**Background**

Small and mid-sized bottlers still pack returnable bottles by hand: twelve bottles into a crate, then the crate onto a pallet. They can't find people for the lifting. They need a fenced robot cell that takes bottles and empty crates from their lines and gives back loaded pallets. We will build 60 cells a year, with handling machines of our own design.

**Goals**

- Pack and stack 360 crates an hour while running.
- Load two pallets, four layers high.
- Carry 50 kg at each tool mount, tool included. Later jobs tip crates and lay bottles down, so a tool must take any attitude.
- Make and buy a cell for under 110,000 euros.

**Constraints**

- Bottles: 84 mm across, upright, touching in the queue. Crates: 400 x 300 x 290 mm, full weight 20 kg, twelve places 90 mm apart and 87 mm clear. The rim is 16 mm thick and 32 mm high, with a hand hole of 120 x 36 mm under it at each end. Crates must stand side by side on the pallet.
- Pallets to EN 13698-1, 1,200 x 800 x 144 mm, changed by truck from the front.
- Both lines arrive at the back, 750 mm above the floor.
- Fenced floor 4 x 6.5 m; belts may pass the back fence, and a door may open outward.
- No single lift over 700 kg at installation.
- Supply: 400 V three-phase, 9 kW; air at 6 bar.
- Wet bottling hall, two shifts, handling machines IP54.
- Tool mounts to ISO 9409-1-80-6-M8. Safety distances to ISO 13855 and ISO 13857.
- We have our own machining, fabrication, painting and assembly halls. Regional foundries, forges, moulders, extruders, heat treaters, gear shops and electronics assemblers serve us, as do the usual catalogue suppliers.

## Design

**What ten seconds a crate asks for**

1. **Two machines, one per job.** 360 crates an hour is 10 s each. One machine with a combined tool would have 5 s for the bottles and 5 s for the crate. Its tool would weigh about 26 kg (estimates: crate gripper 11, bottle head 15). With a full crate that is 46 of the 50 kg. So one arm packs and its twin stacks.

2. **Six-axis arms.** A gantry or four-axis palletiser could stack crates, but neither can tip a tool to any attitude. Both arms are alike: one set of patterns serves 120 arms a year, which the cost aim needs.

**Reaching the far corner of the fourth layer**

3. **Links of 870 and 1,046 mm.** The farthest crate centre lies 1,811 mm from the turn axis, so 1,666 from the shoulder, which stands 145 forward. The elbow lies 210 below the forearm's axis, which is 1,025 long: √(1,025² + 210²) = 1,046. Together the links span 1,916. The wrist needs 1,754 to set down the top crate, and 1,866 with it lifted by its own height.

4. **A 500 mm pedestal.** It puts the shoulder at 1,040. From the floor, the shoulder would be at 540 and the wrist 1,050 above it: √(1,666² + 1,050²) = 1,969, out of reach. The pedestal is a separate weldment, because an arm is about 570 kg and both together would pass the 700 kg lift.

**Holding 50 kg at arm's length**

5. **Shoulder.** Stretched level, tool plumb, with estimated link masses: 9.81 x (70 x 1.92 + 30 x 1.55 + 85 x 1.02 + 85 x 0.43) = 3,000 N m. A 28.4 N m servo through a 139:1 cycloidal reducer gives 28.4 x 139 x 0.85 = 3,350 N m. No balancer is needed.

6. **Elbow.** It holds 9.81 x (70 x 1.05 + 30 x 0.68 + 85 x 0.15) = 1,050 N m. A 12.7 N m motor at 121:1 gives 1,306 at the same 85% efficiency; the reducer is rated for 1,225.

7. **Turn.** It carries no weight, only acceleration. The same large motor drives a 27:93 gear pair and a hollow 34.86:1 reducer, 120:1 in all. The reducer limits it to 1,960 N m rated and 4,900 peak. The hollow lets the cables rise on the axis.

8. **Wrist motors at the elbow.** Two 5.5 kg motors at the wrist would take 113 of the elbow's 175 N m in hand. So three 1 kW motors sit above the elbow and drive through 32:40 gears; bend and twist go on through a tube with a shaft inside it, and mitre gears. Strain-wave reducers of 80:1, 80:1 and 50:1 come last, which divides the shafts' backlash. Roll and bend have 235 N m, so 50 kg can be held level 0.48 m from the bend axis, less the wrist's own weight. With the arm stretched, the elbow's margin cuts that to about 0.3 m. So the elbow reducer must be rated for 1,050 + 235 = 1,285 N m, within the motor's 1,306; the shoulder's margin lets it weigh 13 kg more. Both sums come within 2% of what the motors hold, on estimated masses, so the links must be weighed before that reducer is chosen; the elbow's housing and the lower arm's hub then have to be drawn to its size. The roll bearing takes a tilting moment of 1,130 N m; load, wrist and forearm ask 9.81 x (70 x 0.64 + 30 x 0.3) = 530 at rest with the tool plumb, and 530 + 235 = 765 with all that the bend axis can hold.

9. **Iron below the elbow, aluminium above.** Base, turning head and lower arm are iron. From the elbow on, castings are A356. The forearm's tube alone would gain 9 kg in iron, a third of the elbow's margin.

**Turning a full circle without wringing the cables**

10. **A long twist.** The turn covers ±180°. Five cables are gripped in the head and again 630 mm lower, inside the pedestal: 180 / 0.63 = 286° a metre, against torsion cable for 360. Gripping them within the base would leave too short a length. The price is loops that hang below the base.

11. **Stops.** A fixed peg can't allow 360°, so a swinging toggle gives way and stops the arm at ±183°. Shoulder and elbow meet polyurethane buffers 3° past their ranges, as yet too thin for a hit at full speed. The wrist has only the controller's limits.

**Taking bottles at 84 and leaving them at 90**

12. **A head with four sliding rows.** The queue stands at 84 and the crate at 90, so the outer rows move 9 mm and the inner ones 3. Twelve bought tulips grip the necks.

13. **A clamped crate.** A bottle has 1.5 mm to each side in its place, but the rails leave the crate 2. A finger stops the crate and a cylinder presses it against a datum plate before filling.

14. **Gripping from inside.** Outside jaws would need gaps between stacked crates. Here the jaws enter with 9 mm clear at each end and spread by 23 of their 25 mm stroke. Four notched claws close round the rim, with teeth under it in the hand holes. Check valves hold the air if a tube bursts.

**Keeping people out while trucks come in**

15. **An open front with a light curtain.** A pallet takes 32 crates, so one fills every 5.3 minutes; a gate each time is too slow. For a 0.5 s stop ISO 13855 asks about 930 mm, and the curtain stands 1,690 before the pallets. At the back, the filled crate stands 860 inside the fence, where ISO 13857 asks 850 for openings up to 120 mm. The crate hatch is larger, so it has a light curtain of its own. It stands 852 mm before the filled crate. For the same 0.5 s stop, 30 mm resolution would ask about 930 here too, so this curtain resolves 14 mm, which asks 1,600 x 0.5 = 800.

**What 60 cells a year pay for**

- Large arm links: sand castings with cores, milled on their seats. Die-casting tools would not pay at 120 a year, and milling from solid wastes most of the block.
- Pedestals: S235 plate and hollow section, welded, then faced.
- Hub covers, hood, hose bracket and stop plates: laser-cut S235, bent where needed and powder coated.
- Conveyors: welded 304 sheet and tube for the wet floor.
- Spur gears: 16MnCr5, turned, hobbed, case-hardened and ground only in the bore.
- The arms' shafts and tool flange: turned 42CrMo4. Tool plates: laser-cut 6061.
- Bought: motors, reducers, mitre gears, bearings, seals, cylinders, tulips, drums, belts, gear motors, plugs, fence and safety devices.

**Cables and hoses**

Two sockets of different size at the base's rear can't be swapped. The harness climbs inside the lower arm to a junction box above the elbow. Tool wires and air go on in an outside hose with a retraction box, so no cable passes the wrist's gears.

**Assembly**

1. Join centre gear, turn reducer and head; add the base and turn stop from below.
2. Add the turn motor, the shoulder reducer, its motor and the lower arm.
3. On a bench, build the forearm with its shafts, then the wrist and roll unit.
4. Close the elbow housing with it, add the three wrist motors, the elbow reducer, its motor and the hose pack, and bolt this upper arm on.
5. Lay the cables and tighten both glands with the turn at zero.
6. Anchor the pedestals, lower each arm cables first and fit its tool. Then come the bottle conveyor, the fence and, through the open front, the crate conveyor and pallet guides.

Wrist motors come out singly from behind. Grease rooms have an inlet and an outlet.

**Check against the brief**

The model below doesn't yet have the stronger stops for turn, shoulder and elbow, nor the larger elbow reducer, nor side fence panels that reach down far enough. All of these hold up its release.

| Target | Verdict |
|---|---|
| 360 crates an hour | To be tested; the longest turn, about 117°, takes near 1 s, and longer with the speed limit at the right pallet |
| Two pallets, four layers | Met: 1,866 of 1,916 mm at the far corner |
| 50 kg, any attitude | Met with the tool plumb, on estimated masses: shoulder 3,000 of 3,350 N m, elbow 1,050 of 1,225. Missed with the tool level at full reach, if the load lies more than about 0.3 m from the bend axis, and at any reach beyond 0.48 m. For the buyer: will later 50 kg loads lie farther out than that? It would take larger roll and bend drives, and at full reach larger elbow and shoulder drives too |
| Bottles into 87 mm places | To be tested |
| Floor 4 x 6.5 m | Met: 3.45 x 5.84 m over buttons and post feet |
| Lift under 700 kg | Met by estimate: 570 kg |
| 9 kW | To be tested; installed motors exceed it, so the arms must not accelerate together. Two 4.5 kVA controllers leave next to nothing for the belts' two 0.37 kW motors, so the cycle's power must be worked out first and the controllers limited to suit |
| IP54 | To be tested; seals at the outputs, gasket on fixed faces |
| Tool mount, pallets, 750 mm belts, 6 bar air | Met: six M8 on an 80 mm circle, 820 mm between guides for 800 mm pallets, belt tops at 750, cylinders and valves chosen for 6 bar |
| Crates side by side | Met: the claws' tips end 2 mm inside the crate's ends |
| Two shifts | Not shown; the life of reducers, gears and torsion cables has to be worked out from the cycle, then tested |
| Safety distances | Met on paper at the front and both hatches; the crate hatch has 852 mm where its curtain asks 800. That curtain, the stopping time and the arms' stopping distance are to be tested. At the sides the 37.5 mm mesh asks 200 mm and has 465, and reaching over the 2,200 mm fence asks 400 at most. Missed under the fence: its 150 mm gap asks at least 850, so the side panels must come down to 20 mm above the floor |
| 110,000 euros | Not costed; twin arms, shared motors, sand castings and unground gear flanks serve it |

**Weak spots I accept, but for the stops**

- Entering the curtain stops both arms, so every pallet change costs output.
- The arms can reach each other and the fence; only the controller's safe zones prevent it. So each arm's controller has safety-rated zones and speed limits, to performance level d of ISO 13849-1. The zones end a stopping distance before the fence, which is measured with a full load before the cell first runs. The right pallet's outer crates stand only 465 mm from it, so there the speed is limited to the same level, until the arm stops within that.
- At peak turn torque the toggle sees about 278 MPa, against some 305 yield in C45. A hit at speed may bend it. With the shoulder's masses, a stretched arm has about 530 kg m² round the turn axis, so 530 x 3.14² / 2 = 2,600 J at 180° a second. Even at 4,900 N m that takes 30° to stop, and the toggle has 3°, so a stop that holds at full speed is missed. A fixed stop with longer buffers, sized for a loaded arm at full speed, must replace it and give up some of the turn; the pallets ask 121° to one side. The buffers' stroke and force have to be worked out, and from them the dog, the head's lug and the base: over 20°, or 72 mm at the dog, 2,600 J make 36 kN on average, against 24 at peak torque.
- Shoulder and elbow stops miss full speed too. Stretched, some 430 and 93 kg m² at 178° a second bring 2,100 and 450 J. Buffers 10 mm thick turn that into at least 210 and 45 kN, against 44 and 21 at peak torque. Longer buffers must replace them, with plates, screws and dogs sized for their force.
- Changing a harness means lifting the arm by 500 mm, and the torsion harness is made to order.
- Unground gear flanks will be louder.

design.py (build123d, millimetres) builds the pieces and their assembly, and ends with product, the parts list, where each made piece names the folder of its shop programs. Part 1 of 5:

FILE: design.py
"""Bottle and crate cell: two six-axis arms of 50 kg payload on pedestals, with their tools, conveyors, pallets and fence."""
import functools
import math
from bisect import bisect
from collections import defaultdict, namedtuple
from itertools import accumulate

from build123d import *


# An arm's frames: x forward, y to its left, z up. A link's frame lies on the axis that carries it.
X, Y, Z = Vector(1, 0, 0), Vector(0, 1, 0), Vector(0, 0, 1)
HERE = Plane.XY

# ---------------------------------------------------------------- kinds of feature
# Each stands on a plane whose z points out of the metal.
Spot = namedtuple("Spot", "at d")  # a round machined face
Flat = namedtuple("Flat", "at length width")  # an oblong machined face
Seat = namedtuple("Seat", "at steps")  # a stepped bore: (diameter, depth) from the mouth down; a third item is a smaller lead-in, or "plain" for none
Holes = namedtuple("Holes", "at spots size depth kind sunk", defaults=(0,))  # kind: clear, tapped, tapped through, reamed, plain, blind
Keyseat = namedtuple("Keyseat", "at key")
Key = namedtuple("Key", "width height length proud")  # DIN 6885
Turned = namedtuple("Turned", "start outside inside edge grooves", defaults=((), 0.5, ()))  # steps of (diameter, end) along z
Clip = namedtuple("Clip", "groove width d")  # a circlip; d is its free edge
Groove = namedtuple("Groove", "shaft z way")  # for a circlip: from the face of the hub that it holds, along z or against it
Gear = namedtuple("Gear", "module teeth start end")
Folded = namedtuple("Folded", "line thickness radius width")  # the sheet's middle line in x and z; its width lies along y

PITCH = {3: 0.5, 4: 0.7, 5: 0.8, 6: 1.0, 8: 1.25, 10: 1.5, 12: 1.75, 16: 2.0, 20: 2.5}
TAP_DRILL = {3: 2.5, 4: 3.3, 5: 4.2, 6: 5.0, 8: 6.8, 10: 8.5, 12: 10.2, 16: 14.0, 20: 17.5}
CLEARANCE = {3: 3.4, 4: 4.5, 5: 5.5, 6: 6.6, 8: 9.0, 10: 11.0, 12: 13.5, 16: 17.5, 20: 22.0}
HEAD = {3: 5.5, 4: 7, 5: 8.5, 6: 10, 8: 13, 10: 16, 12: 18, 16: 24, 20: 30}  # ISO 4762
NUTS = {6: (10, 5.2), 8: (13, 6.8), 12: (18, 10.8)}  # ISO 4032: across flats, height
COUNTERBORE = {5: 10, 6: 11, 8: 15, 10: 18, 12: 20, 16: 26, 20: 40}
CLIPS = {12: Clip(11.5, 1, 15), 28: Clip(26.6, 1.5, 33), 30: Clip(28.6, 1.5, 35.6), 45: Clip(42.5, 1.75, 52)}  # DIN 471
CROSS_CLIP, YOKE_CLIP = Clip(29.4, 1.2, 24), Clip(81, 2.5, 73)  # DIN 472
COUNTERSINK = 2.24  # ISO 10642: the head, in diameters
GROOVE_PLAY = 0.1
DRILL_POINT, JIG_DRILL_POINT = 140, 118
LEAD_IN = 0.8  # chamfer at the mouth of every seat
PRESS = 0.02  # the step of a light interference. On a gear it is a transition fit that only centres: a key drives it, and a shoulder and a circlip hold it
SNUG = 0.01  # the interference of a ball bearing's ring, k5 and N7, and of a hub on a 12 mm shaft
WARM_FIT = 0.04  # of a large ring in aluminium, P7: it stays tight through 50 K of warming
PLAY, WIDE_PLAY = 0.04, 0.1  # a spigot stands this much under its bore; the second on the widest seats
STOCK = 3  # machining stock on castings
DRAFT = 1.1
BACKLASH = 0.02  # in modules, off the teeth of each gear


def face(origin, out, along):
    return Plane(origin, along, out)


def back(plane, depth=0):
    """The opposite face, depth behind this one."""
    return Plane(plane.origin - plane.z_dir * depth, plane.x_dir, -plane.z_dir)


def polar(radius, angle):
    return radius * math.cos(math.radians(angle)), radius * math.sin(math.radians(angle))


def ring(circle, count, first=None):
    """A bolt circle; unless the first angle is given, it straddles the x axis."""
    return [polar(circle / 2, (180 / count if first is None else first) + k * 360 / count) for k in range(count)]


def grid(length, width):
    return [(u * length / 2, v * width / 2) for u, v in ((1, 1), (-1, 1), (-1, -1), (1, -1))]


def home_mark(spot, out):
    """A drilled dot. Two face each other across each joint when it stands at zero; the encoder gives the angle within that motor turn."""
    return Holes(Plane(Vector(spot) + out, z_dir=out), [(0, 0)], 4, 2.5, "blind")


def mouth_of(port, depth):
    """A wider hole that leads through a sloping wall to a port."""
    return Holes(port.at.offset(depth), port.spots, port.size + 2, depth, "blind")


# ---------------------------------------------------------------- axes
SHOULDER_X, SHOULDER_Z = 145, 540
LOWER_ARM, ELBOW_RISE, FOREARM, HAND = 870, 210, 1025, 175
JOINT_Y = -110  # the output faces of the shoulder and elbow reducers
RANGES = {"turn": (-180, 180), "shoulder": (-90, 135), "elbow": (-80, 206), "roll": (-360, 360), "bend": (-125, 125), "twist": (-360, 360)}
PEDESTAL_H = 500
Pose = namedtuple("Pose", "x y turn shoulder elbow")
ARMS = {"crate": Pose(415, 1180, -2, -25, -34), "bottle": Pose(425, 2345, 6, 9, 4)}

# ---------------------------------------------------------------- bought drive units, to catalogue sizes
Motor = namedtuple("Motor", "square pilot circle screw flange stator brake cap_d cap shaft shaft_l key end_screw")
LARGE = Motor(180, 114.3, 200, 12, 18, 130, 40, 110, 40, 35, 70, Key(10, 8, 50, 3), 12)
MEDIUM = Motor(130, 110, 145, 8, 12, 135, 40, 92, 40, 24, 55, Key(8, 7, 40, 3), 8)
SMALL = Motor(100, 95, 115, 6, 10, 125, 40, 76, 35, 19, 30, Key(6, 6, 20, 2.5), 6)
MOTOR_PILOT_L, MOTOR_COLLAR = 3, 5
Plug = namedtuple("Plug", "thread d length")
LARGE_PLUG, POWER_PLUG, ENCODER_PLUG, PLUG_THREAD_L = Plug(40, 46, 58), Plug(23, 27, 38), Plug(17, 21, 28), 9
POWER_PLUGS = {LARGE: LARGE_PLUG, MEDIUM: POWER_PLUG, SMALL: POWER_PLUG}

Cycloid = namedtuple("Cycloid", "flange_d front seat circle count screw pilot length carrier out_circle out_count out_screw ratio")
TURN_UNIT = Cycloid(347, 30, 60, 328, 12, 10, 310, 102, 260, 190, 9, 16, 34.86)  # size 200C, hollow
SHOULDER_UNIT = Cycloid(295, 25, 55, 276, 16, 10, 255, 118, 210, 176, 18, 12, 139)  # size 380N
ELBOW_UNIT = Cycloid(221, 20, 42, 204, 12, 8, 186, 85, 150, 122, 10, 10, 121)  # size 125N
CYCLOID_PILOT_L, CYCLOID_RECESS = 20, 5
InputGear = namedtuple("InputGear", "hub pinion reach")
SHOULDER_INPUT, ELBOW_INPUT, INPUT_WEB = InputGear(54, 30, 110), InputGear(38, 22, 90), 12
SLEEVE_BORE, SLEEVE_D, SLEEVE_FLANGE, SLEEVE_TOP, SLEEVE_CIRCLE = 90, 118, 136, 114, 112  # the hollow reducer's input

Wave = namedtuple("Wave", "flange_d flange circle count screw pilot pilot_l body length output out_spots out_screw input ratio")
BEND_UNIT = Wave(160, 16, 144, 8, 8, 126, 12, 126, 54, 100, ring(76, 8), 8, 28, 80)  # size 40
TWIST_UNIT = Wave(138, 12, 125, 8, 6, 100, 10, 110, 31, 80, ring(67, 6, 0)[1:], 8, 12, 50)  # size 32
ROLL_D, ROLL_RING_D, ROLL_RING, ROLL_L, ROLL_SPIGOT, ROLL_RATIO = 158, 190, 21, 48, 4, 80  # size 45, hollow; its bearing takes a tilting moment of 1130 N m
ROLL_FIXED_SPOTS, ROLL_RING_SPOTS, ROLL_RACE_D, ROLL_CUP_R = ring(140, 6, 0), ring(176, 12), 140, 58
ROLL_SLEEVE_D, ROLL_SEAT_D, ROLL_SLEEVE_BORE, ROLL_KEY = 52, 45, 34, Key(8, 5, 12, 2)

Mitre = namedtuple("Mitre", "module teeth face bore hub boss toe back key")  # toe and back: from the apex to the ends of its bore
BEND_MITRE = Mitre(2, 32, 11, 28, 42, 34, 26.4, 48, Key(6, 4, 12, 1.5))
TWIST_MITRE = Mitre(1.5, 24, 7, 12, 21, 15, 14.6, 26, Key(4, 4, 10, 1.5))
Bearing = namedtuple("Bearing", "bore d width")
TUBE_BEARING, SHAFT_BEARING, CROSS_BEARING, YOKE_BEARING = Bearing(30, 47, 9), Bearing(12, 21, 5), Bearing(15, 28, 7), Bearing(60, 78, 10)
TUBE_SEAL, YOKE_SEAL = Bearing(80, 100, 10), Bearing(65, 75, 6)

# ---------------------------------------------------------------- base
FOOT, FOOT_H, FOOT_R = 455, 30, 30
BASE_R, BASE_TOP_R, BASE_WALL = 186, 150, 22
TURN_SEAT_Z, BASE_DECK = 115, 30
BOX_X, BOX_W, BOX_H, BOX_WALL = -400, 260, 128, 14
BOX_FLOOR, BOX_FLOOR_X = 10, -215  # the box has a cast floor; the rest of the room opens into the closed pedestal, with liquid gasket under the sole
FOOT_SPOTS = grid(400, 330) + grid(330, 400)
FOOT_SEAT_Z = FOOT_H - 2
CABLE_TUBE_D, CABLE_TUBE_BORE, CABLE_TUBE_COLLAR, CABLE_TUBE_TOP = 80, 70, 86, 288
TURN_AT = face((0, 0, TURN_SEAT_Z), -Z, X)
BASE_SOLE = Flat(face(((FOOT / 2 + BOX_X) / 2, 0, 0), -Z, X), FOOT / 2 - BOX_X + 10, FOOT + 4)
BASE_TOP = Spot(face((0, 0, TURN_SEAT_Z + CYCLOID_RECESS), Z, X), 2 * BASE_TOP_R + 8)
BASE_SEAT = Seat(BASE_TOP.at, [(TURN_UNIT.carrier + WIDE_PLAY, CYCLOID_RECESS), (CABLE_TUBE_D, CYCLOID_RECESS + BASE_DECK + 1)])
BASE_CEILING = Spot(TURN_AT.offset(BASE_DECK), TURN_UNIT.out_circle + 36)
BASE_CARRIER_HOLES = Holes(BASE_CEILING.at, ring(TURN_UNIT.out_circle, TURN_UNIT.out_count), TURN_UNIT.out_screw, BASE_DECK, "clear")
BASE_FOOT_HOLES = Holes(face((0, 0, FOOT_H), Z, X), FOOT_SPOTS, 20, FOOT_H, "clear", FOOT_H - FOOT_SEAT_Z)
FOOT_DOWEL_SPOTS = [(205, -95), (-95, 205)]
BASE_DOWELS = Holes(back(HERE), [(u, -v) for u, v in FOOT_DOWEL_SPOTS], 16.02, 18, "reamed")
# The turn reducer's old grease leaves by a well under it and a passage to the base's front
DRAIN_X, DRAIN_Z, DRAIN_PLUG_X = 54, 100, 160
BASE_DRAIN = Holes(face((DRAIN_PLUG_X, 0, DRAIN_Z), X, Y), [(0, 0)], 12, 16, "tapped")
BASE_DRAIN_MOUTH = mouth_of(BASE_DRAIN, 18)
BASE_DRAIN_WAY = Holes(BASE_DRAIN.at, [(0, 0)], TAP_DRILL[12], DRAIN_PLUG_X - DRAIN_X, "blind")
BASE_DRAIN_WELL = Holes(HERE.offset(TURN_SEAT_Z), [(DRAIN_X, 0)], 12, TURN_SEAT_Z - DRAIN_Z + 6, "blind")
# The turn's hard stop: a screw under the head swings a toggle on the box against one of two buffers, 3 degrees past either end of the range
TOGGLE_AT, TOGGLE_HUB_R, TOGGLE_END_R, TOGGLE_NOSE, TOGGLE_TAIL, TOGGLE_SWING = face((-300, 0, 152), Z, X), 26, 12, 93, 58, 24
PIVOT_D, PIVOT_L, PIVOT_THREAD_L, ROUND_BUFFER_D, ROUND_BUFFER_H, TURN_DOG_R = 20, 20, 22, 32, 20, 207
TOGGLE_PLATE_T, TOGGLE_END_PLAY = 22, 0.3  # the toggle is faced on both sides, and swings free on the shortest ISO 7379 shoulder
TOGGLE_T = PIVOT_L - TOGGLE_END_PLAY
BASE_STOP_PAD = Flat(face(TOGGLE_AT.origin - X * 18, Z, Y), 150, 112)
ROUND_BUFFER_XY = (Vector(-TOGGLE_TAIL, 0) + Vector(polar(TOGGLE_END_R + ROUND_BUFFER_D / 2, 90 + math.degrees(math.asin((TOGGLE_HUB_R - TOGGLE_END_R) / TOGGLE_TAIL))))).rotate(Axis.Z, -TOGGLE_SWING)
BASE_BUFFER_HOLES = Holes(TOGGLE_AT, [(ROUND_BUFFER_XY.X, side * ROUND_BUFFER_XY.Y) for side in (1, -1)], 12, 24, "tapped")
BASE_PIVOT_HOLE = Holes(TOGGLE_AT, [(0, 0)], 16, PIVOT_THREAD_L + 3, "tapped")
TOGGLE_HOLE = Holes(HERE.offset(TOGGLE_T), [(0, 0)], PIVOT_D, TOGGLE_T + 8, "reamed")
BASE_MARKS = [home_mark((-205, 0, BOX_H), Z)]
PANEL_AT = face((BOX_X, 0, 66), -X, -Y)
PANEL_W, PANEL_H, PANEL_T, WINDOW_W, WINDOW_H, WINDOW_R, PANEL_WALL = 244, 108, 5, 196, 78, 12, 22
BASE_REAR = Flat(PANEL_AT, BOX_W + 10, BOX_H + 12)
PANEL_SPOTS = grid(PANEL_W - 20, PANEL_H - 16) + [(-48, v * (PANEL_H - 16) / 2) for v in (1, -1)]
BASE_PANEL_HOLES = Holes(PANEL_AT, PANEL_SPOTS, 6, 13, "tapped")
# Bulkhead housings of the Han B series: 24B for the motors and 6B for the signals, so that neither takes the other's plug
Socket = namedtuple("Socket", "spot flange cut screws")
POWER_SOCKET, SIGNAL_SOCKET = SOCKETS = Socket((30, -22), 140, 112, 130), Socket((60, 22), 80, 52, 70)
SOCKET_W, SOCKET_CUT_W, SOCKET_SCREWS_W = 43, 35, 32
AIR_SPOT, AIR_THREAD = (5, 22), 12
PANEL_EARTH_HOLE = Holes(HERE.offset(PANEL_T), [(-15, 22)], 6, PANEL_T, "clear")
BOARD_SPOT, BOARD_W, BOARD_H, BOARD_T, BOARD_SPOTS, STANDOFF_L, STANDOFF_HOLE = (-59, 0), 66, 62, 1.6, grid(58, 54), 12, 4.2
BOARD_PLUG_X, BOARD_PLUG_Y, CELL_HOLDER_SPOTS = 14, 20, [(-23.24, 6), (23.24, -6)]  # the holes of an AA holder
PANEL_SOCKET_HOLES = Holes(HERE.offset(PANEL_T), [(s.spot[0] + u, s.spot[1] + v) for s in SOCKETS for u, v in grid(s.screws, SOCKET_SCREWS_W)], 4, PANEL_T, "tapped through")
PANEL_AIR_HOLE = Holes(HERE.offset(PANEL_T), [AIR_SPOT], AIR_THREAD + 0.5, PANEL_T, "plain")
PANEL_STANDOFF_HOLES = Holes(HERE.offset(PANEL_T), [(BOARD_SPOT[0] + u, BOARD_SPOT[1] + v) for u, v in BOARD_SPOTS], STANDOFF_HOLE, PANEL_T, "plain")
# The cable tube reaches down into the column. The leads twist over the length between the gland in its foot and the gland in the head
GLAND_D, GLAND_Z, GLAND_L = 92, CABLE_TUBE_TOP + 3, 10
TORSION_L, FOOT_GLAND_D, FOOT_GLAND_L, CABLE_TUBE_TAIL_D = 630, 74, 30, 79
FOOT_GLAND_TOP = GLAND_Z - TORSION_L
CABLE_TUBE_FOOT = FOOT_GLAND_TOP - FOOT_GLAND_L
CABLE_TUBE = Turned(CABLE_TUBE_FOOT, [(CABLE_TUBE_TAIL_D, TURN_SEAT_Z - BASE_DECK + 2), (CABLE_TUBE_D + 3 * PRESS, TURN_SEAT_Z), (CABLE_TUBE_COLLAR, TURN_SEAT_Z + 6), (CABLE_TUBE_D, CABLE_TUBE_TOP)],
                    [(FOOT_GLAND_D, FOOT_GLAND_TOP), (CABLE_TUBE_BORE, CABLE_TUBE_TOP)], 1)
GLAND_SWELL = 4  # the squeeze: a gland's screws would swell it by so much, if its bore let it
FOOT_GLAND = Turned(CABLE_TUBE_FOOT, [(FOOT_GLAND_D + GLAND_SWELL, FOOT_GLAND_TOP)], (), 1)
# What rises through the turn axis is PUR robot cable, rated for a torsion of +-360 degrees a metre. The harness lies on the axis, and the four leads close round it.
# Of each: its diameter, its y and z in the clamp behind the sockets, how far its loop hangs under the tube's foot, and its x and y in both glands
Lead = namedtuple("Lead", "d start hang spot")
POWER_LEAD_R, SIGNAL_LEAD_R, LEAD_DROP_X = 21.5, 18.5, -170
HARNESS, TURN_LEAD, SHOULDER_LEAD, TURN_SIGNAL, SHOULDER_SIGNAL = LEADS = (
    Lead(26, (-60, 42), 83, (0, 0)), Lead(13, (6, 44), 45, polar(POWER_LEAD_R, 145)), Lead(13, (-22, 44), 90, polar(POWER_LEAD_R, 40)),
    Lead(7, (45, 46), 60, polar(SIGNAL_LEAD_R, 110)), Lead(7, (73, 46), 72, polar(SIGNAL_LEAD_R, 80)))
LEAD_CLAMP_X, LEAD_CLAMP_L, LEAD_CLAMP_T, LEAD_CLAMP_H = -285, 200, 20, 52
BASE_CLAMP_HOLES = Holes(back(HERE), [(LEAD_CLAMP_X, side * (LEAD_CLAMP_L / 2 - 10)) for side in (1, -1)], 6, BOX_FLOOR, "clear")

# ---------------------------------------------------------------- turning head
TABLE_R, TABLE_LOBE_R, TABLE_EDGE_R = 196, 117, 24
TABLE_Z, TABLE_CEILING, TURN_MOTOR_Z, TABLE_TOP = TURN_SEAT_Z + TURN_UNIT.seat, 271, 305, 314
TURN_MODULE, TURN_PINION_Z, TURN_GEAR_Z = 2.5, 27, 93
TURN_MOTOR_ANGLE = 120
TURN_MOTOR_XY = polar(TURN_MODULE * (TURN_PINION_Z + TURN_GEAR_Z) / 2, TURN_MOTOR_ANGLE)
PINION_ROOM_R, PINION_ROOM_Z, TUBE_HOLE = 78, 214, 88
HOUSING_GAP = 8  # from a reducer's output face to the face of its housing
SHOULDER_R, SHOULDER_BOSS_R, SHOULDER_MOTOR_Y, SHOULDER_WALL, SHOULDER_BACK_Y = 163, 136, 45, 32, 16
NECK_ROOM, NECK_ROOM_Y = [(72, 262), (140, 262), (146, 312, 20), (190, 370, 12), (66, 370, 12)], (-66, -8)
NECK = [(50, 285), (160, 285), (186, 330), (262, 440), (8, 470), (50, 345)]
TURN_MOTOR_AT = face((*TURN_MOTOR_XY, TURN_MOTOR_Z), -Z, (*polar(1, TURN_MOTOR_ANGLE + 180), 0))
SHOULDER_AT = face((SHOULDER_X, JOINT_Y, SHOULDER_Z), -Y, X)
SHOULDER_MOTOR_AT = face((SHOULDER_X, SHOULDER_MOTOR_Y, SHOULDER_Z), -Y, -X)
LUG_X, LUG_W, LUG_H = TURN_DOG_R + 25, 56, 50
HEAD_SOLE = Flat(face(((LUG_X - TABLE_R) / 2, (TURN_MOTOR_XY[1] + TABLE_LOBE_R - TABLE_R) / 2, TABLE_Z), -Z, Y), TURN_MOTOR_XY[1] + TABLE_LOBE_R + TABLE_R + 4, TABLE_R + LUG_X + 4)
HEAD_DOG_HOLE = Holes(face((TURN_DOG_R, 0, TABLE_Z), -Z, X), [(0, 0)], 20, 34, "tapped")
HEAD_MARKS = [home_mark((-TABLE_R, 0, TABLE_Z + 10), -X), home_mark((SHOULDER_X - SHOULDER_R, JOINT_Y + 16, SHOULDER_Z), -X)]
HEAD_TURN_SEAT = Seat(TURN_AT.offset(-TURN_UNIT.seat), [(TURN_UNIT.pilot + WIDE_PLAY, CYCLOID_PILOT_L + 2)])
HEAD_TURN_HOLES = Holes(HEAD_TURN_SEAT.at, ring(TURN_UNIT.circle, TURN_UNIT.count), TURN_UNIT.screw, 24, "tapped")
HEAD_GLAND = Turned(GLAND_Z, [(GLAND_D + GLAND_SWELL, GLAND_Z + GLAND_L), (TUBE_HOLE - 2, TURN_MOTOR_Z + 1)], (), 1)
HEAD_SEAL_SEAT = Seat(face((0, 0, TABLE_CEILING), -Z, X), [(TUBE_SEAL.d, TUBE_SEAL.width + 2), (GLAND_D, GLAND_Z + GLAND_L - TABLE_CEILING)])
HEAD_TURN_PAD = Spot(back(TURN_MOTOR_AT), 2 * TABLE_LOBE_R + 2)
HEAD_TURN_PILOT = Seat(HEAD_TURN_PAD.at, [(LARGE.pilot + PLAY, TURN_MOTOR_Z - TABLE_CEILING + 1)])
HEAD_TURN_MOTOR_HOLES = Holes(HEAD_TURN_PAD.at, ring(LARGE.circle, 4), LARGE.screw, 21, "tapped")
HEAD_SIDE = Spot(SHOULDER_AT.offset(-HOUSING_GAP), 2 * (SHOULDER_Z - TABLE_TOP - 4))
HEAD_SHOULDER_SEAT = Seat(HEAD_SIDE.at, [(SHOULDER_UNIT.flange_d + 2, SHOULDER_UNIT.seat - HOUSING_GAP), (SHOULDER_UNIT.pilot + WIDE_PLAY, SHOULDER_UNIT.seat - HOUSING_GAP + CYCLOID_PILOT_L + 2)])
HEAD_SHOULDER_HOLES = Holes(SHOULDER_AT.offset(-SHOULDER_UNIT.seat), ring(SHOULDER_UNIT.circle, SHOULDER_UNIT.count), SHOULDER_UNIT.screw, 24, "tapped")
HEAD_SHOULDER_PAD = Spot(back(SHOULDER_MOTOR_AT), 2 * SHOULDER_BOSS_R)
HEAD_SHOULDER_PILOT = Seat(HEAD_SHOULDER_PAD.at, [(LARGE.pilot + PLAY, SHOULDER_WALL + 1)])
HEAD_SHOULDER_MOTOR_HOLES = Holes(HEAD_SHOULDER_PAD.at, ring(LARGE.circle, 4), LARGE.screw, 21, "tapped")
# Each grease room has an inlet and an outlet on opposite sides; at the wrist both are flush plugs, and a nipple is screwed in for greasing.
# Its fixed faces are closed with liquid gasket, and all screws are set with thread sealant, which locks them
HEAD_SHOULDER_NIPPLE = Holes(HEAD_SHOULDER_PAD.at, [(0, 108), (0, -108)], 8, SHOULDER_WALL, "tapped through")
HEAD_TURN_NIPPLE = Holes(HERE.offset(TABLE_TOP), [(-120, -40)], 8, TABLE_TOP - TABLE_CEILING, "tapped through", 3)
HARNESS_ANGLE, HARNESS_CLAMP_R, HARNESS_CLAMP_H = 217.5, 123, 64  # which way the harness leaves the axis, and where it is clamped
HEAD_CLAMP_HOLE = Holes(HERE.offset(TABLE_TOP), [polar(HARNESS_CLAMP_R, HARNESS_ANGLE)], 8, 16, "tapped", 3)
# A dog on the lower arm meets a buffer at each end of the stop plate, just past the shoulder's range
STOP_R, STOP_W, STOP_T, BUFFER_T, BUFFER_STUD_L, DOG_ANGLE, DOG_Y, OVERRUN = 192, 48, 20, 10, 10, 28, -107, 3
STOP_ENDS = [(90 - RANGES["shoulder"][0] + DOG_ANGLE + OVERRUN, 1), (450 - RANGES["shoulder"][1] - DOG_ANGLE - OVERRUN, -1)]  # the angle of the dog's face, and the side on which the plate lies
HEAD_STOP_HOLES = Holes(HEAD_SIDE.at, [polar(STOP_R, a) for a in (245, 254.5, 264)], 16, 24, "tapped")
Stop = namedtuple("Stop", "r ends holes")
SHOULDER_STOP = Stop(STOP_R, STOP_ENDS, HEAD_STOP_HOLES)
# The centre gear stands on the reducer's input sleeve, the pinion on the motor's collar
CENTRE_GEAR_AT = face((0, 0, TURN_SEAT_Z + SLEEVE_TOP), Z, -TURN_MOTOR_AT.x_dir)
CENTRE_GEAR_TEETH, CENTRE_WEB = Gear(TURN_MODULE, TURN_GEAR_Z, 8, 33), 16
CENTRE_GEAR = Turned(-3, [(152, CENTRE_GEAR_TEETH.start), (TURN_MODULE * (TURN_GEAR_Z + 2), CENTRE_GEAR_TEETH.end)], [(SLEEVE_FLANGE + PLAY, 0), (SLEEVE_BORE + 2, CENTRE_WEB), (196, CENTRE_GEAR_TEETH.end)])
CENTRE_GEAR_HOLES = Holes(HERE.offset(CENTRE_WEB), ring(SLEEVE_CIRCLE, 6), 8, CENTRE_WEB, "clear")
TURN_PINION_TEETH = Gear(TURN_MODULE, TURN_PINION_Z, 41, LARGE.shaft_l + 1)
TURN_PINION = Turned(MOTOR_COLLAR, [(54, TURN_PINION_TEETH.start), (TURN_MODULE * (TURN_PINION_Z + 2), TURN_PINION_TEETH.end)], [(LARGE.shaft, TURN_PINION_TEETH.end)])
# A thick cap and a countersunk screw clamp each pinion against its motor's collar
PINION_CAPS = {LARGE: Turned(0, [(50, 14)]), SMALL: Turned(0, [(30, 7)])}

# ---------------------------------------------------------------- lower arm
ARM_PARTING, ARM_WALL, HUB_FACE_Y = -160, 11, JOINT_Y + CYCLOID_RECESS
# Along the arm: its place, rear and front edge, outer and inner side, fullness, widest line.
BEAM = [(z, -half, half, outer, inner, 3.5, ARM_PARTING) for z, half, outer, inner in (
    (40, 128, -232, -127), (150, 118, -232, -127), (260, 98, -228, -127), (400, 83, -220, -130),
    (540, 76, -212, -136), (680, 76, -205, -136), (780, 82, -200, -134), (850, 88, -197, -130))]
BEAM_AT = face((0, 0, 0), Y, Z)
Hub = namedtuple("Hub", "z r crown_r outer dish floor unit")
SHOULDER_HUB, ELBOW_HUB = Hub(0, 162, 140, -238, 104, 25, SHOULDER_UNIT), Hub(LOWER_ARM, 120, 106, -204, 75, 20, ELBOW_UNIT)
COVER_T, GROMMET_HOLE, GROMMET_BORES = 3, 54, {"Shoulder": 29, "Elbow": 42}
HubCuts = namedtuple("HubCuts", "inner seat outer floor holes cover_holes")


def hub_cuts(hub):
    inner, outer = face((0, HUB_FACE_Y, hub.z), Y, X), face((0, hub.outer, hub.z), -Y, X)
    floor = face((0, JOINT_Y - hub.floor, hub.z), -Y, X)
    return HubCuts(Spot(inner, 2 * hub.r + 4), Seat(inner, [(hub.unit.carrier + WIDE_PLAY, CYCLOID_RECESS)]), Spot(outer, 2 * hub.crown_r + 8), Spot(floor, 2 * hub.dish - 3),
                   Holes(floor, ring(hub.unit.out_circle, hub.unit.out_count), hub.unit.out_screw, hub.floor, "clear"), Holes(outer, ring(2 * hub.dish + 26, 4), 6, 11, "tapped"))


SHOULDER_CUTS, ELBOW_CUTS = hub_cuts(SHOULDER_HUB), hub_cuts(ELBOW_HUB)
ARM_MARKS = [home_mark((2 - hub.r, HUB_FACE_Y - 8, hub.z), -X) for hub in (SHOULDER_HUB, ELBOW_HUB)]

# ---------------------------------------------------------------- elbow housing and the gear room behind the forearm
ELBOW_R, ELBOW_MOTOR_Y, ELBOW_WALL = 121, 10, 29
WRIST_MOTOR_X, CASE_WALL, CASE_FRONT_X = 270, 14, 352
WRIST_MODULE, WRIST_PINION_Z, WRIST_WHEEL_Z = 2, 32, 40
WRIST_CENTRES = WRIST_MODULE * (WRIST_PINION_Z + WRIST_WHEEL_Z) / 2
WRIST_MOTOR_ANGLES = {"roll": 90, "twist": 210, "bend": 330}  # seen from the front; all their screws lie above the elbow's hub
CASE_R, CASE_LOBE_R, ROOM_R, ROOM_LOBE_R, CASE_PAD_W, CASE_PAD_Z = 132, 68, 88, 50, 80, ELBOW_RISE + 144
BRIDGE = [(20, -112, 0), (CASE_FRONT_X - 8, 10, 60), (CASE_FRONT_X - 8, 120, 0), (WRIST_MOTOR_X + 2, 120, 0), (WRIST_MOTOR_X + 2, 78, 0), (20, 78, 0)]
BRIDGE_Y, BRIDGE_POCKET, BRIDGE_WEB_Y = -96, [(126, -48, 6), (318, 26, 10), (318, 56, 10), (126, 56, 8)], -14
ELBOW_AT = face((0, JOINT_Y, 0), -Y, X)
ELBOW_MOTOR_AT = face((0, ELBOW_MOTOR_Y, 0), -Y, X)
CASE_AT = face((CASE_FRONT_X, 0, ELBOW_RISE), X, Y)
# The twist motor has its socket below, the other two on their left.
WRIST_MOTORS_AT = {name: face(CASE_AT.from_local_coords((*polar(WRIST_CENTRES, a), WRIST_MOTOR_X - CASE_FRONT_X)), X, -Y if name == "twist" else -Z) for name, a in WRIST_MOTOR_ANGLES.items()}
ELBOW_SIDE = Spot(ELBOW_AT.offset(-HOUSING_GAP), 2 * ELBOW_R + 4)
ELBOW_SEAT = Seat(ELBOW_SIDE.at, [(ELBOW_UNIT.flange_d + 2, ELBOW_UNIT.seat - HOUSING_GAP), (ELBOW_UNIT.pilot + WIDE_PLAY, ELBOW_UNIT.seat - HOUSING_GAP + CYCLOID_PILOT_L + 2)])
ELBOW_UNIT_HOLES = Holes(ELBOW_AT.offset(-ELBOW_UNIT.seat), ring(ELBOW_UNIT.circle, ELBOW_UNIT.count), ELBOW_UNIT.screw, 21, "tapped")
ELBOW_PAD = Spot(back(ELBOW_MOTOR_AT), 2 * ELBOW_R + 4)
ELBOW_PILOT = Seat(ELBOW_PAD.at, [(MEDIUM.pilot + PLAY, ELBOW_WALL + 1)])
ELBOW_MOTOR_HOLES = Holes(ELBOW_PAD.at, ring(MEDIUM.circle, 4), MEDIUM.screw, 21, "tapped")
ELBOW_NIPPLE = Holes(ELBOW_PAD.at, [(-80, 0), (80, 0)], 8, ELBOW_WALL, "tapped through")
# A second dog on the lower arm meets the buffers of the elbow's stop plate, which lies ahead of the hub
ELBOW_STOP_R, ELBOW_DOG_ANGLE, ELBOW_DOG_AT = 147, 10, sum(RANGES["elbow"]) / 2 - 90
ELBOW_STOP_ANGLE = 180 - (RANGES["elbow"][1] - RANGES["elbow"][0]) / 2 - ELBOW_DOG_ANGLE - OVERRUN
ELBOW_STOP = Stop(ELBOW_STOP_R, [(-ELBOW_STOP_ANGLE, 1), (ELBOW_STOP_ANGLE, -1)], Holes(ELBOW_SIDE.at, [polar(ELBOW_STOP_R - 7, a) for a in (-7, 7)], 16, 34, "tapped"))
ELBOW_STOP_SEATS = Holes(HERE.offset(STOP_T), ELBOW_STOP.holes.spots, 16, STOP_T, "clear", 10)  # the heads pass under the lower arm
ELBOW_STOP_PAD = Flat(face(ELBOW_SIDE.at.origin + X * 132, -Y, Z), 70, 48)
ELBOW_MARKS = [home_mark((1 - ELBOW_R, JOINT_Y + 16, 0), -X)]
CASE_FRONT = Spot(CASE_AT, 2 * (CASE_PAD_Z - ELBOW_RISE + 12))
CASE_PILOTS = [Seat(at.offset(CASE_WALL), [(SMALL.pilot + PLAY, CASE_WALL + 7, "plain")]) for at in WRIST_MOTORS_AT.values()]
CASE_MOTOR_PADS = [Spot(back(at), 2 * CASE_LOBE_R + 6) for at in WRIST_MOTORS_AT.values()]  # cut from inside, through the pilots
CASE_MOTOR_HOLES = [Holes(back(at), ring(SMALL.circle, 4), SMALL.screw, 12, "tapped") for at in WRIST_MOTORS_AT.values()]
CASE_SPOTS = [polar(WRIST_CENTRES + 59, a) for a in WRIST_MOTOR_ANGLES.values()] + [polar(CASE_R - 12, a + 60 + off) for a in WRIST_MOTOR_ANGLES.values() for off in (-22, 22)]
CASE_HOLES = Holes(CASE_AT, CASE_SPOTS, 8, 20, "tapped")
CASE_DOWELS = Holes(CASE_AT, [polar(CASE_R - 16, a) for a in (30, 150)], 8, 12, "reamed")
CASE_PAD = Flat(face(((WRIST_MOTOR_X + CASE_FRONT_X) / 2, 0, CASE_PAD_Z), Z, Y), CASE_PAD_W + 10, CASE_FRONT_X - WRIST_MOTOR_X + 20)
CASE_PORTS = [Holes(face((CASE_PAD.at.origin.X, side * CASE_R, ELBOW_RISE), Y * side, X), [(0, 0)], 8, 36, "tapped through", 10) for side in (1, -1)]
CASE_PAD_HOLES = Holes(CASE_PAD.at, grid(44, 50), 8, 16, "tapped")
ROLL_WALL, ROLL_FLANGE, NOSE_R = 12, 20, ROLL_RING_D / 2 + 10
ROLL_X = CASE_FRONT_X + ROLL_WALL
FOREARM_X = ROLL_X + ROLL_L
# The roll housing lies on CASE_AT.
NOSE_L = FOREARM_X - CASE_FRONT_X - 2
ROLL_BACK = Spot(back(HERE), 2 * (WRIST_CENTRES + CASE_LOBE_R) + 4)
ROLL_FRONT = Spot(HERE.offset(NOSE_L), 2 * NOSE_R + 4)
ROLL_SEAT = Seat(ROLL_FRONT.at, [(ROLL_RING_D + 3, NOSE_L - ROLL_WALL - 8), (ROLL_D + PLAY, NOSE_L - ROLL_WALL), (ROLL_SLEEVE_D + 6, NOSE_L + 1, "plain")])
ROLL_UNIT_HOLES = Holes(ROLL_BACK.at, ROLL_FIXED_SPOTS, 8, ROLL_WALL, "clear")
ROLL_CASE_HOLES = Holes(HERE.offset(ROLL_FLANGE), CASE_SPOTS, 8, ROLL_FLANGE, "clear", 3)
ROLL_DOWELS = Holes(ROLL_BACK.at, [(u, -v) for u, v in CASE_DOWELS.spots], 8.02, 12, "reamed")
ROLL_MARKS = [home_mark((NOSE_R - 1, 0, NOSE_L - 8), X)]

# Three spur stages lie one before the other; their wheels sit on the drive shaft, the drive tube and the roll unit's sleeve
WHEEL_W, WHEEL_X = 14, {"twist": 289, "bend": 307, "roll": 327}
WHEEL_D, PINION_D = WRIST_MODULE * (WRIST_WHEEL_Z + 2), WRIST_MODULE * (WRIST_PINION_Z + 2)
WHEEL_TEETH = Gear(WRIST_MODULE, WRIST_WHEEL_Z, 0, WHEEL_W)
CLIP_LAND = 3  # a shaft runs on this far past a hub, for the circlip
TUBE_X = WHEEL_X["bend"] - CLIP_LAND
WHEEL_BORES = {"roll": ROLL_SEAT_D - PRESS, "bend": BEND_MITRE.bore, "twist": TWIST_MITRE.bore}
WHEEL_KEYS = {"roll": ROLL_KEY, "bend": BEND_MITRE.key, "twist": TWIST_MITRE.key}
WHEEL_STEPS = {name: [(WHEEL_D, WHEEL_W)] + [(17, TUBE_X - x)] * (name == "twist") for name, x in WHEEL_X.items()}  # the twist wheel's boss bears on its bearing's inner ring
WHEELS = {name: Turned(0, steps, [(WHEEL_BORES[name], steps[-1][1])], 0.3) for name, steps in WHEEL_STEPS.items()}
ROLL_GROOVE = Groove(ROLL_SEAT_D, WHEEL_X["roll"] - ROLL_X, -1)
ROLL_SLEEVE_LAND = 4  # the sleeve ends 2 short of the bend wheel
PINION_TEETH = {name: Gear(WRIST_MODULE, WRIST_PINION_Z, x - 1 - WRIST_MOTOR_X, x + WHEEL_W + 1 - WRIST_MOTOR_X) for name, x in WHEEL_X.items()}
PINIONS = {name: Turned(MOTOR_COLLAR, [(34, teeth.start), (PINION_D, teeth.end)], [(SMALL.shaft, teeth.end)]) for name, teeth in PINION_TEETH.items()}  # H6 on the k6 shafts

# ---------------------------------------------------------------- forearm; its frame lies on the roll axis, above the elbow
FOREARM_LINE = [(FOREARM_X + 24, ROLL_RING_D / 2), (505, 77), (575, 61), (645, 52), (700, 50)]  # (x, radius) of the cone
COLLAR_X, TUBE_R, NECK_X, NECK_R, FOREARM_WALL, ROOT_R = 735, 50, 900, 45, 10, ROLL_RING_D / 2 + 1
BARREL_R, BARREL_ROOM_R, BARREL_Y, BARREL_ROOM_Y, BEND_FLANGE_R, BEND_SEAT_Y, STUB_Y = 61, 49, 46, 37, 84, -62, 69
BEARING_PLATE_T, END_CAP_D, END_CAP_T = 15, 52, 7
FOREARM_ROOT = Spot(face((FOREARM_X, 0, 0), -X, Y), 2 * ROOT_R + 4)
FOREARM_SEAT = Seat(FOREARM_ROOT.at, [(ROLL_D + PLAY, ROLL_SPIGOT + BEARING_PLATE_T)])
FOREARM_HOLES = Holes(FOREARM_ROOT.at, ROLL_RING_SPOTS, 6, 16, "tapped")
FRONT_BEARING_X = FOREARM - BEND_MITRE.back - TUBE_BEARING.width
FOREARM_FRONT = Spot(face((FOREARM + 54, 0, 0), X, Y), END_CAP_D + 6)
FOREARM_FRONT_SEAT = Seat(FOREARM_FRONT.at, [(END_CAP_D, END_CAP_T), (TUBE_BEARING.d - SNUG, FOREARM_FRONT.at.origin.X - FRONT_BEARING_X, "plain")])
FOREARM_WEB, FOREARM_WEB_HOLE = 8, 40
BEND_AT = face((FOREARM, BEND_SEAT_Y, 0), -Y, X)
FOREARM_BEND_FACE = Spot(BEND_AT, 2 * BEND_FLANGE_R + 4)
FOREARM_BEND_SEAT = Seat(BEND_AT, [(BEND_UNIT.pilot + PLAY, BEND_UNIT.pilot_l + 1)])
FOREARM_BEND_HOLES = Holes(BEND_AT, ring(BEND_UNIT.circle, BEND_UNIT.count), BEND_UNIT.screw, 16, "tapped")
CROSS_SEAT_Y, CROSS_OUTER_Y, CROSS_HOLE = 41, 58, 23
CIRCLIP_Y = CROSS_OUTER_Y + CROSS_BEARING.width
FOREARM_STUB = Spot(face((FOREARM, STUB_Y, 0), Y, X), YOKE_BEARING.bore + 12)
FOREARM_CROSS_SEAT = Seat(FOREARM_STUB.at, [(CROSS_BEARING.d - SNUG, STUB_Y - CROSS_SEAT_Y), (CROSS_HOLE, STUB_Y - BARREL_ROOM_Y + 1, "plain")])
STUB_D, STUB_L, STUB_CLEAR_D = YOKE_BEARING.bore + SNUG, STUB_Y - BARREL_Y, 2 * BARREL_R + 4
BARREL_PORTS = [Holes(face((FOREARM, 16 * side, BARREL_R * side), Z * side, X), [(0, 0)], 8, BARREL_R - BARREL_ROOM_R, "tapped through") for side in (1, -1)]
FOREARM_MARKS = [home_mark((FOREARM_X + 8, ROOT_R, 0), Y), home_mark((FOREARM, BEND_SEAT_Y + 7, BEND_FLANGE_R), Z)]
PLATE_X = FOREARM_X + ROLL_SPIGOT
REAR_BEARING_X, END_FLOAT = PLATE_X + CLIP_LAND, 0.3  # the front bearing takes the mitre's thrust, the rear one keeps the tube from sliding forward; the float is for a warm forearm
BEARING_PLATE = Turned(0, [(ROLL_D + PLAY - WIDE_PLAY, BEARING_PLATE_T)], [(TUBE_BEARING.d - SNUG, CLIP_LAND + TUBE_BEARING.width + END_FLOAT), (TUBE_BEARING.d - 5, BEARING_PLATE_T)])
# The drive tube and the drive shaft inside it, with z along the forearm from the elbow
TUBE_END = FOREARM - TWIST_MITRE.back
TUBE_STOCK, TUBE_BORE, SHAFT_STOCK, SHAFT_TIP = 32, 18, 15, 12  # SHAFT_TIP: from a mitre's apex to the end of its shaft
SHAFT_FLOAT = 0.6  # the shaft's front bearing locates it; the rear one slides in a seat that is so much deeper
DRIVE_TUBE = Turned(TUBE_X, [(BEND_MITRE.bore + PRESS, WHEEL_X["bend"] + WHEEL_W), (TUBE_BEARING.bore - 0.5, PLATE_X - 1), (TUBE_BEARING.bore + SNUG, REAR_BEARING_X + TUBE_BEARING.width), (TUBE_STOCK, FRONT_BEARING_X),
                             (TUBE_BEARING.bore + SNUG, FOREARM - BEND_MITRE.back), (BEND_MITRE.bore + PRESS, TUBE_END + CLIP_LAND)],
                    [(SHAFT_BEARING.d + SNUG, TUBE_X + SHAFT_BEARING.width + SHAFT_FLOAT), (TUBE_BORE, TUBE_END - SHAFT_BEARING.width), (SHAFT_BEARING.d - SNUG, TUBE_END), (TWIST_MITRE.hub + 1.5, TUBE_END + CLIP_LAND)], 0.3,
                    [Groove(BEND_MITRE.bore, WHEEL_X["bend"], -1), Groove(TUBE_BEARING.bore, REAR_BEARING_X, -1), Groove(BEND_MITRE.bore, FOREARM - BEND_MITRE.toe, 1)])
DRIVE_SHAFT = Turned(WHEEL_X["twist"] - CLIP_LAND, [(SHAFT_BEARING.bore + SNUG, TUBE_X + SHAFT_BEARING.width), (SHAFT_STOCK, TUBE_END - SHAFT_BEARING.width), (SHAFT_BEARING.bore + SNUG, FOREARM - SHAFT_TIP)], (), 0.3,
                     [Groove(TWIST_MITRE.bore, WHEEL_X["twist"], -1), Groove(TWIST_MITRE.bore, FOREARM - TWIST_MITRE.toe, 1)])
TUBE_KEYSEATS = [Keyseat(face((BEND_MITRE.bore / 2, 0, z), X, Z), BEND_MITRE.key) for z in (WHEEL_X["bend"] + WHEEL_W / 2, FOREARM - BEND_MITRE.back + 9)]
SHAFT_KEYSEATS = [Keyseat(face((TWIST_MITRE.bore / 2, 0, z), X, Z), TWIST_MITRE.key) for z in (WHEEL_X["twist"] + WHEEL_W / 2, TUBE_END + 6)]
SHAFTS_AT = face((0, 0, 0), X, -Y)

# ---------------------------------------------------------------- wrist; its frame lies at the wrist centre, x towards the flange
CHEEK_MODULE, CHEEK_GEAR_Z = 1.5, 60
CROSS_X = CHEEK_MODULE * CHEEK_GEAR_Z
CHEEK_R, CHEEK_END_R, CHEEK_INNER_Y, CHEEK_FLOOR_Y, CHEEK_FACE_Y, CHEEK_ROOM_R = 68, 62, 48.5, 76, 93, 49
BEVEL_BOX_R, BEVEL_WALL, TWIST_R, TWIST_CONE_X, TWIST_SEAT_X, TWIST_FRONT_X = 27, 6, 76, 113, 128, 154
YOKE_PAD_Y, YOKE_PAD_X, YOKE_PAD_L, YOKE_PAD_W, YOKE_BEARING_Y = -94, 121, 56, 76, 58
TWIST_AT = face((TWIST_SEAT_X, 0, 0), X, Z)
WRIST_FRONT = Spot(TWIST_AT.offset(TWIST_FRONT_X - TWIST_SEAT_X), 2 * TWIST_R + 6)
WRIST_TWIST_SEAT = Seat(WRIST_FRONT.at, [(TWIST_UNIT.flange_d + 2, TWIST_FRONT_X - TWIST_SEAT_X), (TWIST_UNIT.pilot + PLAY, TWIST_FRONT_X - TWIST_SEAT_X + TWIST_UNIT.pilot_l + 1)])
WRIST_TWIST_HOLES = Holes(TWIST_AT, ring(TWIST_UNIT.circle, TWIST_UNIT.count), TWIST_UNIT.screw, 12, "tapped")
CHEEK_AT = face((0, CHEEK_FACE_Y, 0), Y, X)
WRIST_CHEEK_FACE = Flat(face(((CROSS_X + CHEEK_END_R - CHEEK_R) / 2, CHEEK_FACE_Y, 0), Y, X), CROSS_X + CHEEK_R + CHEEK_END_R + 6, 2 * CHEEK_R + 4)
# The yoke bearing's outer ring lies between a shoulder and a circlip; its inner ring stands on the hard sleeve on which the seal runs
WRIST_YOKE_SEAT = Seat(face((0, CHEEK_FLOOR_Y, 0), Y, X), [(YOKE_BEARING.d - WARM_FIT, CHEEK_FLOOR_Y - YOKE_BEARING_Y), (YOKE_SEAL.d, CHEEK_FLOOR_Y - YOKE_BEARING_Y + YOKE_SEAL.width, 0.4),
                                                           (YOKE_SEAL.bore + 4, CHEEK_FLOOR_Y - CHEEK_INNER_Y + 1, "plain")])
YOKE_CLIP_Y, SEAL_SLEEVE_L = YOKE_BEARING_Y + YOKE_BEARING.width, YOKE_BEARING_Y - BARREL_Y
SEAL_SLEEVE = Turned(0, [(YOKE_SEAL.bore, SEAL_SLEEVE_L)], [(STUB_D - WARM_FIT, SEAL_SLEEVE_L)])

WRIST_PORTS = [Holes(face((TWIST_CONE_X - 1, 0, (TWIST_R - 14) * side), Z * side, X), [(0, 0)], 8, 16, "tapped through") for side in (1, -1)]
WRIST_PORT_MOUTHS = [mouth_of(port, 15) for port in WRIST_PORTS]
WRIST_MARKS = [home_mark((TWIST_FRONT_X - 6, 0, TWIST_R), Z)]
WRIST_CROSS_SEAT = Seat(face((CROSS_X, CHEEK_FLOOR_Y, 0), Y, X), [(CROSS_BEARING.d - SNUG, CHEEK_FLOOR_Y - CROSS_SEAT_Y), (CROSS_HOLE, CHEEK_FLOOR_Y - BARREL_ROOM_Y + 1, "plain")])
WRIST_COVER_SPOTS = [polar(58, a) for a in (80, 150, 210, 280)] + [(CROSS_X + polar(55, a)[0], polar(55, a)[1]) for a in (-90, -35, 35, 90)]
WRIST_COVER_HOLES = Holes(CHEEK_AT, WRIST_COVER_SPOTS, 5, 11, "tapped")
WRIST_PAD = Flat(face((YOKE_PAD_X, YOKE_PAD_Y, 0), -Y, Z), YOKE_PAD_W + 6, YOKE_PAD_L + 12)
WRIST_PAD_HOLES = Holes(WRIST_PAD.at, grid(48, 28), 8, 16, "tapped")
WRIST_PAD_DOWEL = Holes(WRIST_PAD.at, [(0, 0)], 8, 10, "reamed")
WRIST_COVER_T, WRIST_COVER_EDGE = 10, 5
COVER_HOLES = Holes(HERE.offset(WRIST_COVER_T), WRIST_COVER_SPOTS, 5, WRIST_COVER_T, "clear", 5)
COVER_PLUG_HOLES = Holes(HERE.offset(WRIST_COVER_T), [(CROSS_X / 2, v) for v in (32, -32)], 8, WRIST_COVER_T, "tapped through")  # grease in and out
# The right cheek stands on the bend unit's output face, z outward.
CHEEK_CUP_R, CHEEK_TIP_X, CHEEK_TIP_R, CHEEK_T, CHEEK_SKIRT = 88, 108, 48, 19, BEND_UNIT.length - 2
CHEEK_PARTING = CHEEK_T - 13
CHEEK_ARM_Z = -YOKE_PAD_Y + BEND_SEAT_Y - BEND_UNIT.length
CUP_AT = face((0, BEND_SEAT_Y - BEND_UNIT.length, 0), -Y, X)
CUP_RIM = Spot(back(HERE, CHEEK_SKIRT), 2 * CHEEK_CUP_R + 4)
CUP_SEAT = Seat(CUP_RIM.at, [(BEND_UNIT.flange_d + 3, CHEEK_SKIRT - 2), (BEND_UNIT.output + PLAY, CHEEK_SKIRT)])
CUP_PAD = Flat(face((YOKE_PAD_X + 4, 0, CHEEK_ARM_Z), -Z, Y), 2 * CHEEK_CUP_R, YOKE_PAD_L + 16)
CUP_OUTPUT_HOLES = Holes(HERE.offset(CHEEK_T), BEND_UNIT.out_spots, 8, CHEEK_T, "clear", 8)
CUP_PAD_HOLES = Holes(HERE.offset(CHEEK_T), [(YOKE_PAD_X + v, u) for u, v in WRIST_PAD_HOLES.spots], 8, CHEEK_T - CHEEK_ARM_Z, "clear", 14)
CUP_DOWEL = Holes(face((YOKE_PAD_X, 0, CHEEK_ARM_Z), -Z, Y), [(0, 0)], 8.02, 9, "reamed")
CUP_MARKS = [home_mark((0, CHEEK_CUP_R - 0.5, 7 - CHEEK_SKIRT), Y)]
# Both cross shafts are alike, with z along the bend axis from the wrist's middle
CHEEK_GEAR_Y, CHEEK_GEAR_W = CHEEK_FLOOR_Y + 2, 11
CROSS_SHAFT = Turned(SHAFT_TIP, [(TWIST_MITRE.bore + SNUG, TWIST_MITRE.back), (CROSS_BEARING.bore + SNUG, CROSS_SEAT_Y + CROSS_BEARING.width), (18, CROSS_OUTER_Y),
                                 (CROSS_BEARING.bore + SNUG, CHEEK_GEAR_Y), (TWIST_MITRE.bore + SNUG, CHEEK_GEAR_Y + CHEEK_GEAR_W + CLIP_LAND)], (), 0.3,
                     [Groove(TWIST_MITRE.bore, TWIST_MITRE.toe, -1), Groove(TWIST_MITRE.bore, CHEEK_GEAR_Y + CHEEK_GEAR_W, 1)])
CROSS_KEYSEATS = [Keyseat(face((TWIST_MITRE.bore / 2, 0, z), X, Z), TWIST_MITRE.key) for z in (TWIST_MITRE.back - 6, CHEEK_GEAR_Y + CHEEK_GEAR_W / 2)]
CHEEK_TEETH = Gear(CHEEK_MODULE, CHEEK_GEAR_Z, 0, CHEEK_GEAR_W)
CHEEK_GEAR = Turned(0, [(CHEEK_MODULE * (CHEEK_GEAR_Z + 2), CHEEK_GEAR_W)], [(TWIST_MITRE.bore, CHEEK_GEAR_W)])
# Tool flange ISO 9409-1-80-6-M8; its face is z = 0.
FLANGE_T, FLANGE_D, FLANGE_RECESS, FLANGE_RECESS_L, FLANGE_CIRCLE = HAND - TWIST_SEAT_X - TWIST_UNIT.length, 100, 50, 8, 80
TOOL_FLANGE = Turned(-FLANGE_T - 2, [(FLANGE_D, 0)], [(TWIST_UNIT.output + PLAY, -FLANGE_T), (24, -FLANGE_RECESS_L), (FLANGE_RECESS, 0)])
FLANGE_TOOL_HOLES = Holes(HERE, ring(FLANGE_CIRCLE, 6), 8, FLANGE_T + 2, "tapped through")
FLANGE_FIXING_HOLES = Holes(HERE, TWIST_UNIT.out_spots, TWIST_UNIT.out_screw, FLANGE_T, "clear", 8.5)
FLANGE_PIN_HOLE = Holes(HERE, [(FLANGE_CIRCLE / 2, 0)], 8, 10, "reamed")
FLANGE_MARKS = [home_mark((FLANGE_D / 2, 0, -FLANGE_T / 2), X)]

# ---------------------------------------------------------------- hose pack
BRACKET_T, BRACKET_X, BRACKET_W, BRACKET_TILT, BRACKET_KNEE_Y, BRACKET_LEG = 6, 325, 170, 62, 200, 140
BRACKET_AT = face((BRACKET_X, 0, CASE_PAD_Z), Z, Y)
BRACKET = Folded([(-125, BRACKET_T / 2), (BRACKET_KNEE_Y, BRACKET_T / 2), (BRACKET_KNEE_Y + polar(BRACKET_LEG, BRACKET_TILT)[0], BRACKET_T / 2 - polar(BRACKET_LEG, BRACKET_TILT)[1])], BRACKET_T, 9, BRACKET_W)
SLOPE_OUT = Vector(math.sin(math.radians(BRACKET_TILT)), 0, math.cos(math.radians(BRACKET_TILT)))
SLOPE = face(Vector(BRACKET_KNEE_Y, 0, BRACKET_T / 2) + SLOPE_OUT * BRACKET_T / 2, SLOPE_OUT, -Y)  # x forward, y down the slope
BRACKET_FOOT_HOLES = Holes(HERE.offset(BRACKET_T), [(u, v + BRACKET_X - CASE_PAD.at.origin.X) for u, v in CASE_PAD_HOLES.spots], 8, BRACKET_T, "clear")
BRACKET_BOX_HOLES = Holes(SLOPE, [(u - 25, v + 85) for u, v in grid(80, 60)], 8, BRACKET_T, "clear")
HOOD_T, HOOD_L, HOOD_W, HOOD_H, HOOD_FOOT = 2, 120, 160, 62, 24
HOOD = Folded([(-HOOD_L / 2 - HOOD_FOOT, HOOD_T / 2), (-HOOD_L / 2, HOOD_T / 2), (-HOOD_L / 2, HOOD_H), (HOOD_L / 2, HOOD_H), (HOOD_L / 2, HOOD_T / 2), (HOOD_L / 2 + HOOD_FOOT, HOOD_T / 2)], HOOD_T, 2, HOOD_W)
HOOD_AT = face((BRACKET_X, 0, CASE_PAD_Z + BRACKET_T), Z, X)
HOOD_HOLES = Holes(HERE.offset(HOOD_T), grid(HOOD_L + 30, HOOD_W - 40), 6, HOOD_T, "clear")
BRACKET_HOOD_HOLES = Holes(HERE.offset(BRACKET_T), [(v, u) for u, v in HOOD_HOLES.spots], 6, BRACKET_T, "tapped through")
JUNCTION_L, JUNCTION_W, JUNCTION_H, JUNCTION_SPOTS = 104, 66, 48, [(0, -52), (0, 52)]
BRACKET_JUNCTION_HOLES = Holes(HERE.offset(BRACKET_T), [(v, u) for u, v in JUNCTION_SPOTS], 6, BRACKET_T, "tapped through")
HOSE_D, FEED_HOSE_D = 40, 32
FEED_X, FEED_Z = 25, 26  # where the pale hose enters the hood
BRACKET_CLAMP_HOLE = Holes(HERE.offset(BRACKET_T), [(-108, -FEED_X)], 6, BRACKET_T, "tapped through")
HOSE_BOX, HOSE_BOX_T = [(-235, -25, 20), (90, -25, 20), (90, 40, 40), (10, 195, 40), (-235, 195, 40)], 80
HOSE_INLET = face((-130, -52, 12), X, Y)
GUIDE_SPOTS, GUIDE_Z, GUIDE_BORE, GUIDE_D, GUIDE_W = [(-205, 12), (70, 12)], HOSE_BOX_T + 28, 50, 72, 22
COLLAR_W, COLLAR_T, COLLAR_LUG, RING_Z, RING_BORE = 44, 12, 76, 112, 52
COLLAR_SPOTS = [(0, COLLAR_LUG - 4), (0, 4 - COLLAR_LUG)]

# ---------------------------------------------------------------- pedestal
FLOOR_PLATE_L, FLOOR_PLATE_W, FLOOR_PLATE_T, TOP_PLATE, TOP_PLATE_T = 500, 740, 25, 500, 30
CABLE_WAY_L, CABLE_WAY_W, CABLE_WAY_R, CABLE_WAY_X = 270, 200, 30, -70  # for the cable tube and the leads; it is the column's only opening, and the base covers it
COLUMN, COLUMN_WALL, COLUMN_R, COLUMN_H = 450, 10, 25, PEDESTAL_H - FLOOR_PLATE_T - TOP_PLATE_T
ANCHOR_HOLES = Holes(HERE.offset(FLOOR_PLATE_T), [(u, v) for u in (-200, 0, 200) for v in (-325, 325)], 20, FLOOR_PLATE_T, "clear")
TOP_PLATE_HOLES = Holes(HERE.offset(TOP_PLATE_T), FOOT_SPOTS, 20, TOP_PLATE_T, "tapped through")
TOP_PLATE_FACE = Flat(TOP_PLATE_HOLES.at, TOP_PLATE, TOP_PLATE)
TOP_PLATE_DOWELS = Holes(TOP_PLATE_HOLES.at, FOOT_DOWEL_SPOTS, 16, 20, "reamed")

# ---------------------------------------------------------------- tools; z points down from the flange, y along the conveyors
ADAPTER_D, ADAPTER_T, SPIGOT_L, TOOL_PLATE_T = 110, 30, 6, 15
ADAPTER = Turned(-SPIGOT_L, [(FLANGE_RECESS - PLAY, 0), (ADAPTER_D, ADAPTER_T), (FLANGE_RECESS - PLAY, ADAPTER_T + SPIGOT_L)])
ADAPTER_HOLES = Holes(back(HERE), FLANGE_TOOL_HOLES.spots, 8, ADAPTER_T, "clear")
ADAPTER_PIN_HOLE = Holes(back(HERE), FLANGE_PIN_HOLE.spots, 8.02, 10, "reamed")
# A second dowel, opposite the flange's, clocks the tool's plate on the adapter
ADAPTER_DOWEL = Holes(HERE.offset(ADAPTER_T), [(-FLANGE_CIRCLE / 2, 0)], 8, 10, "reamed")
TOOL_DOWEL = Holes(back(HERE), ADAPTER_DOWEL.spots, 8.02, 9, "reamed")
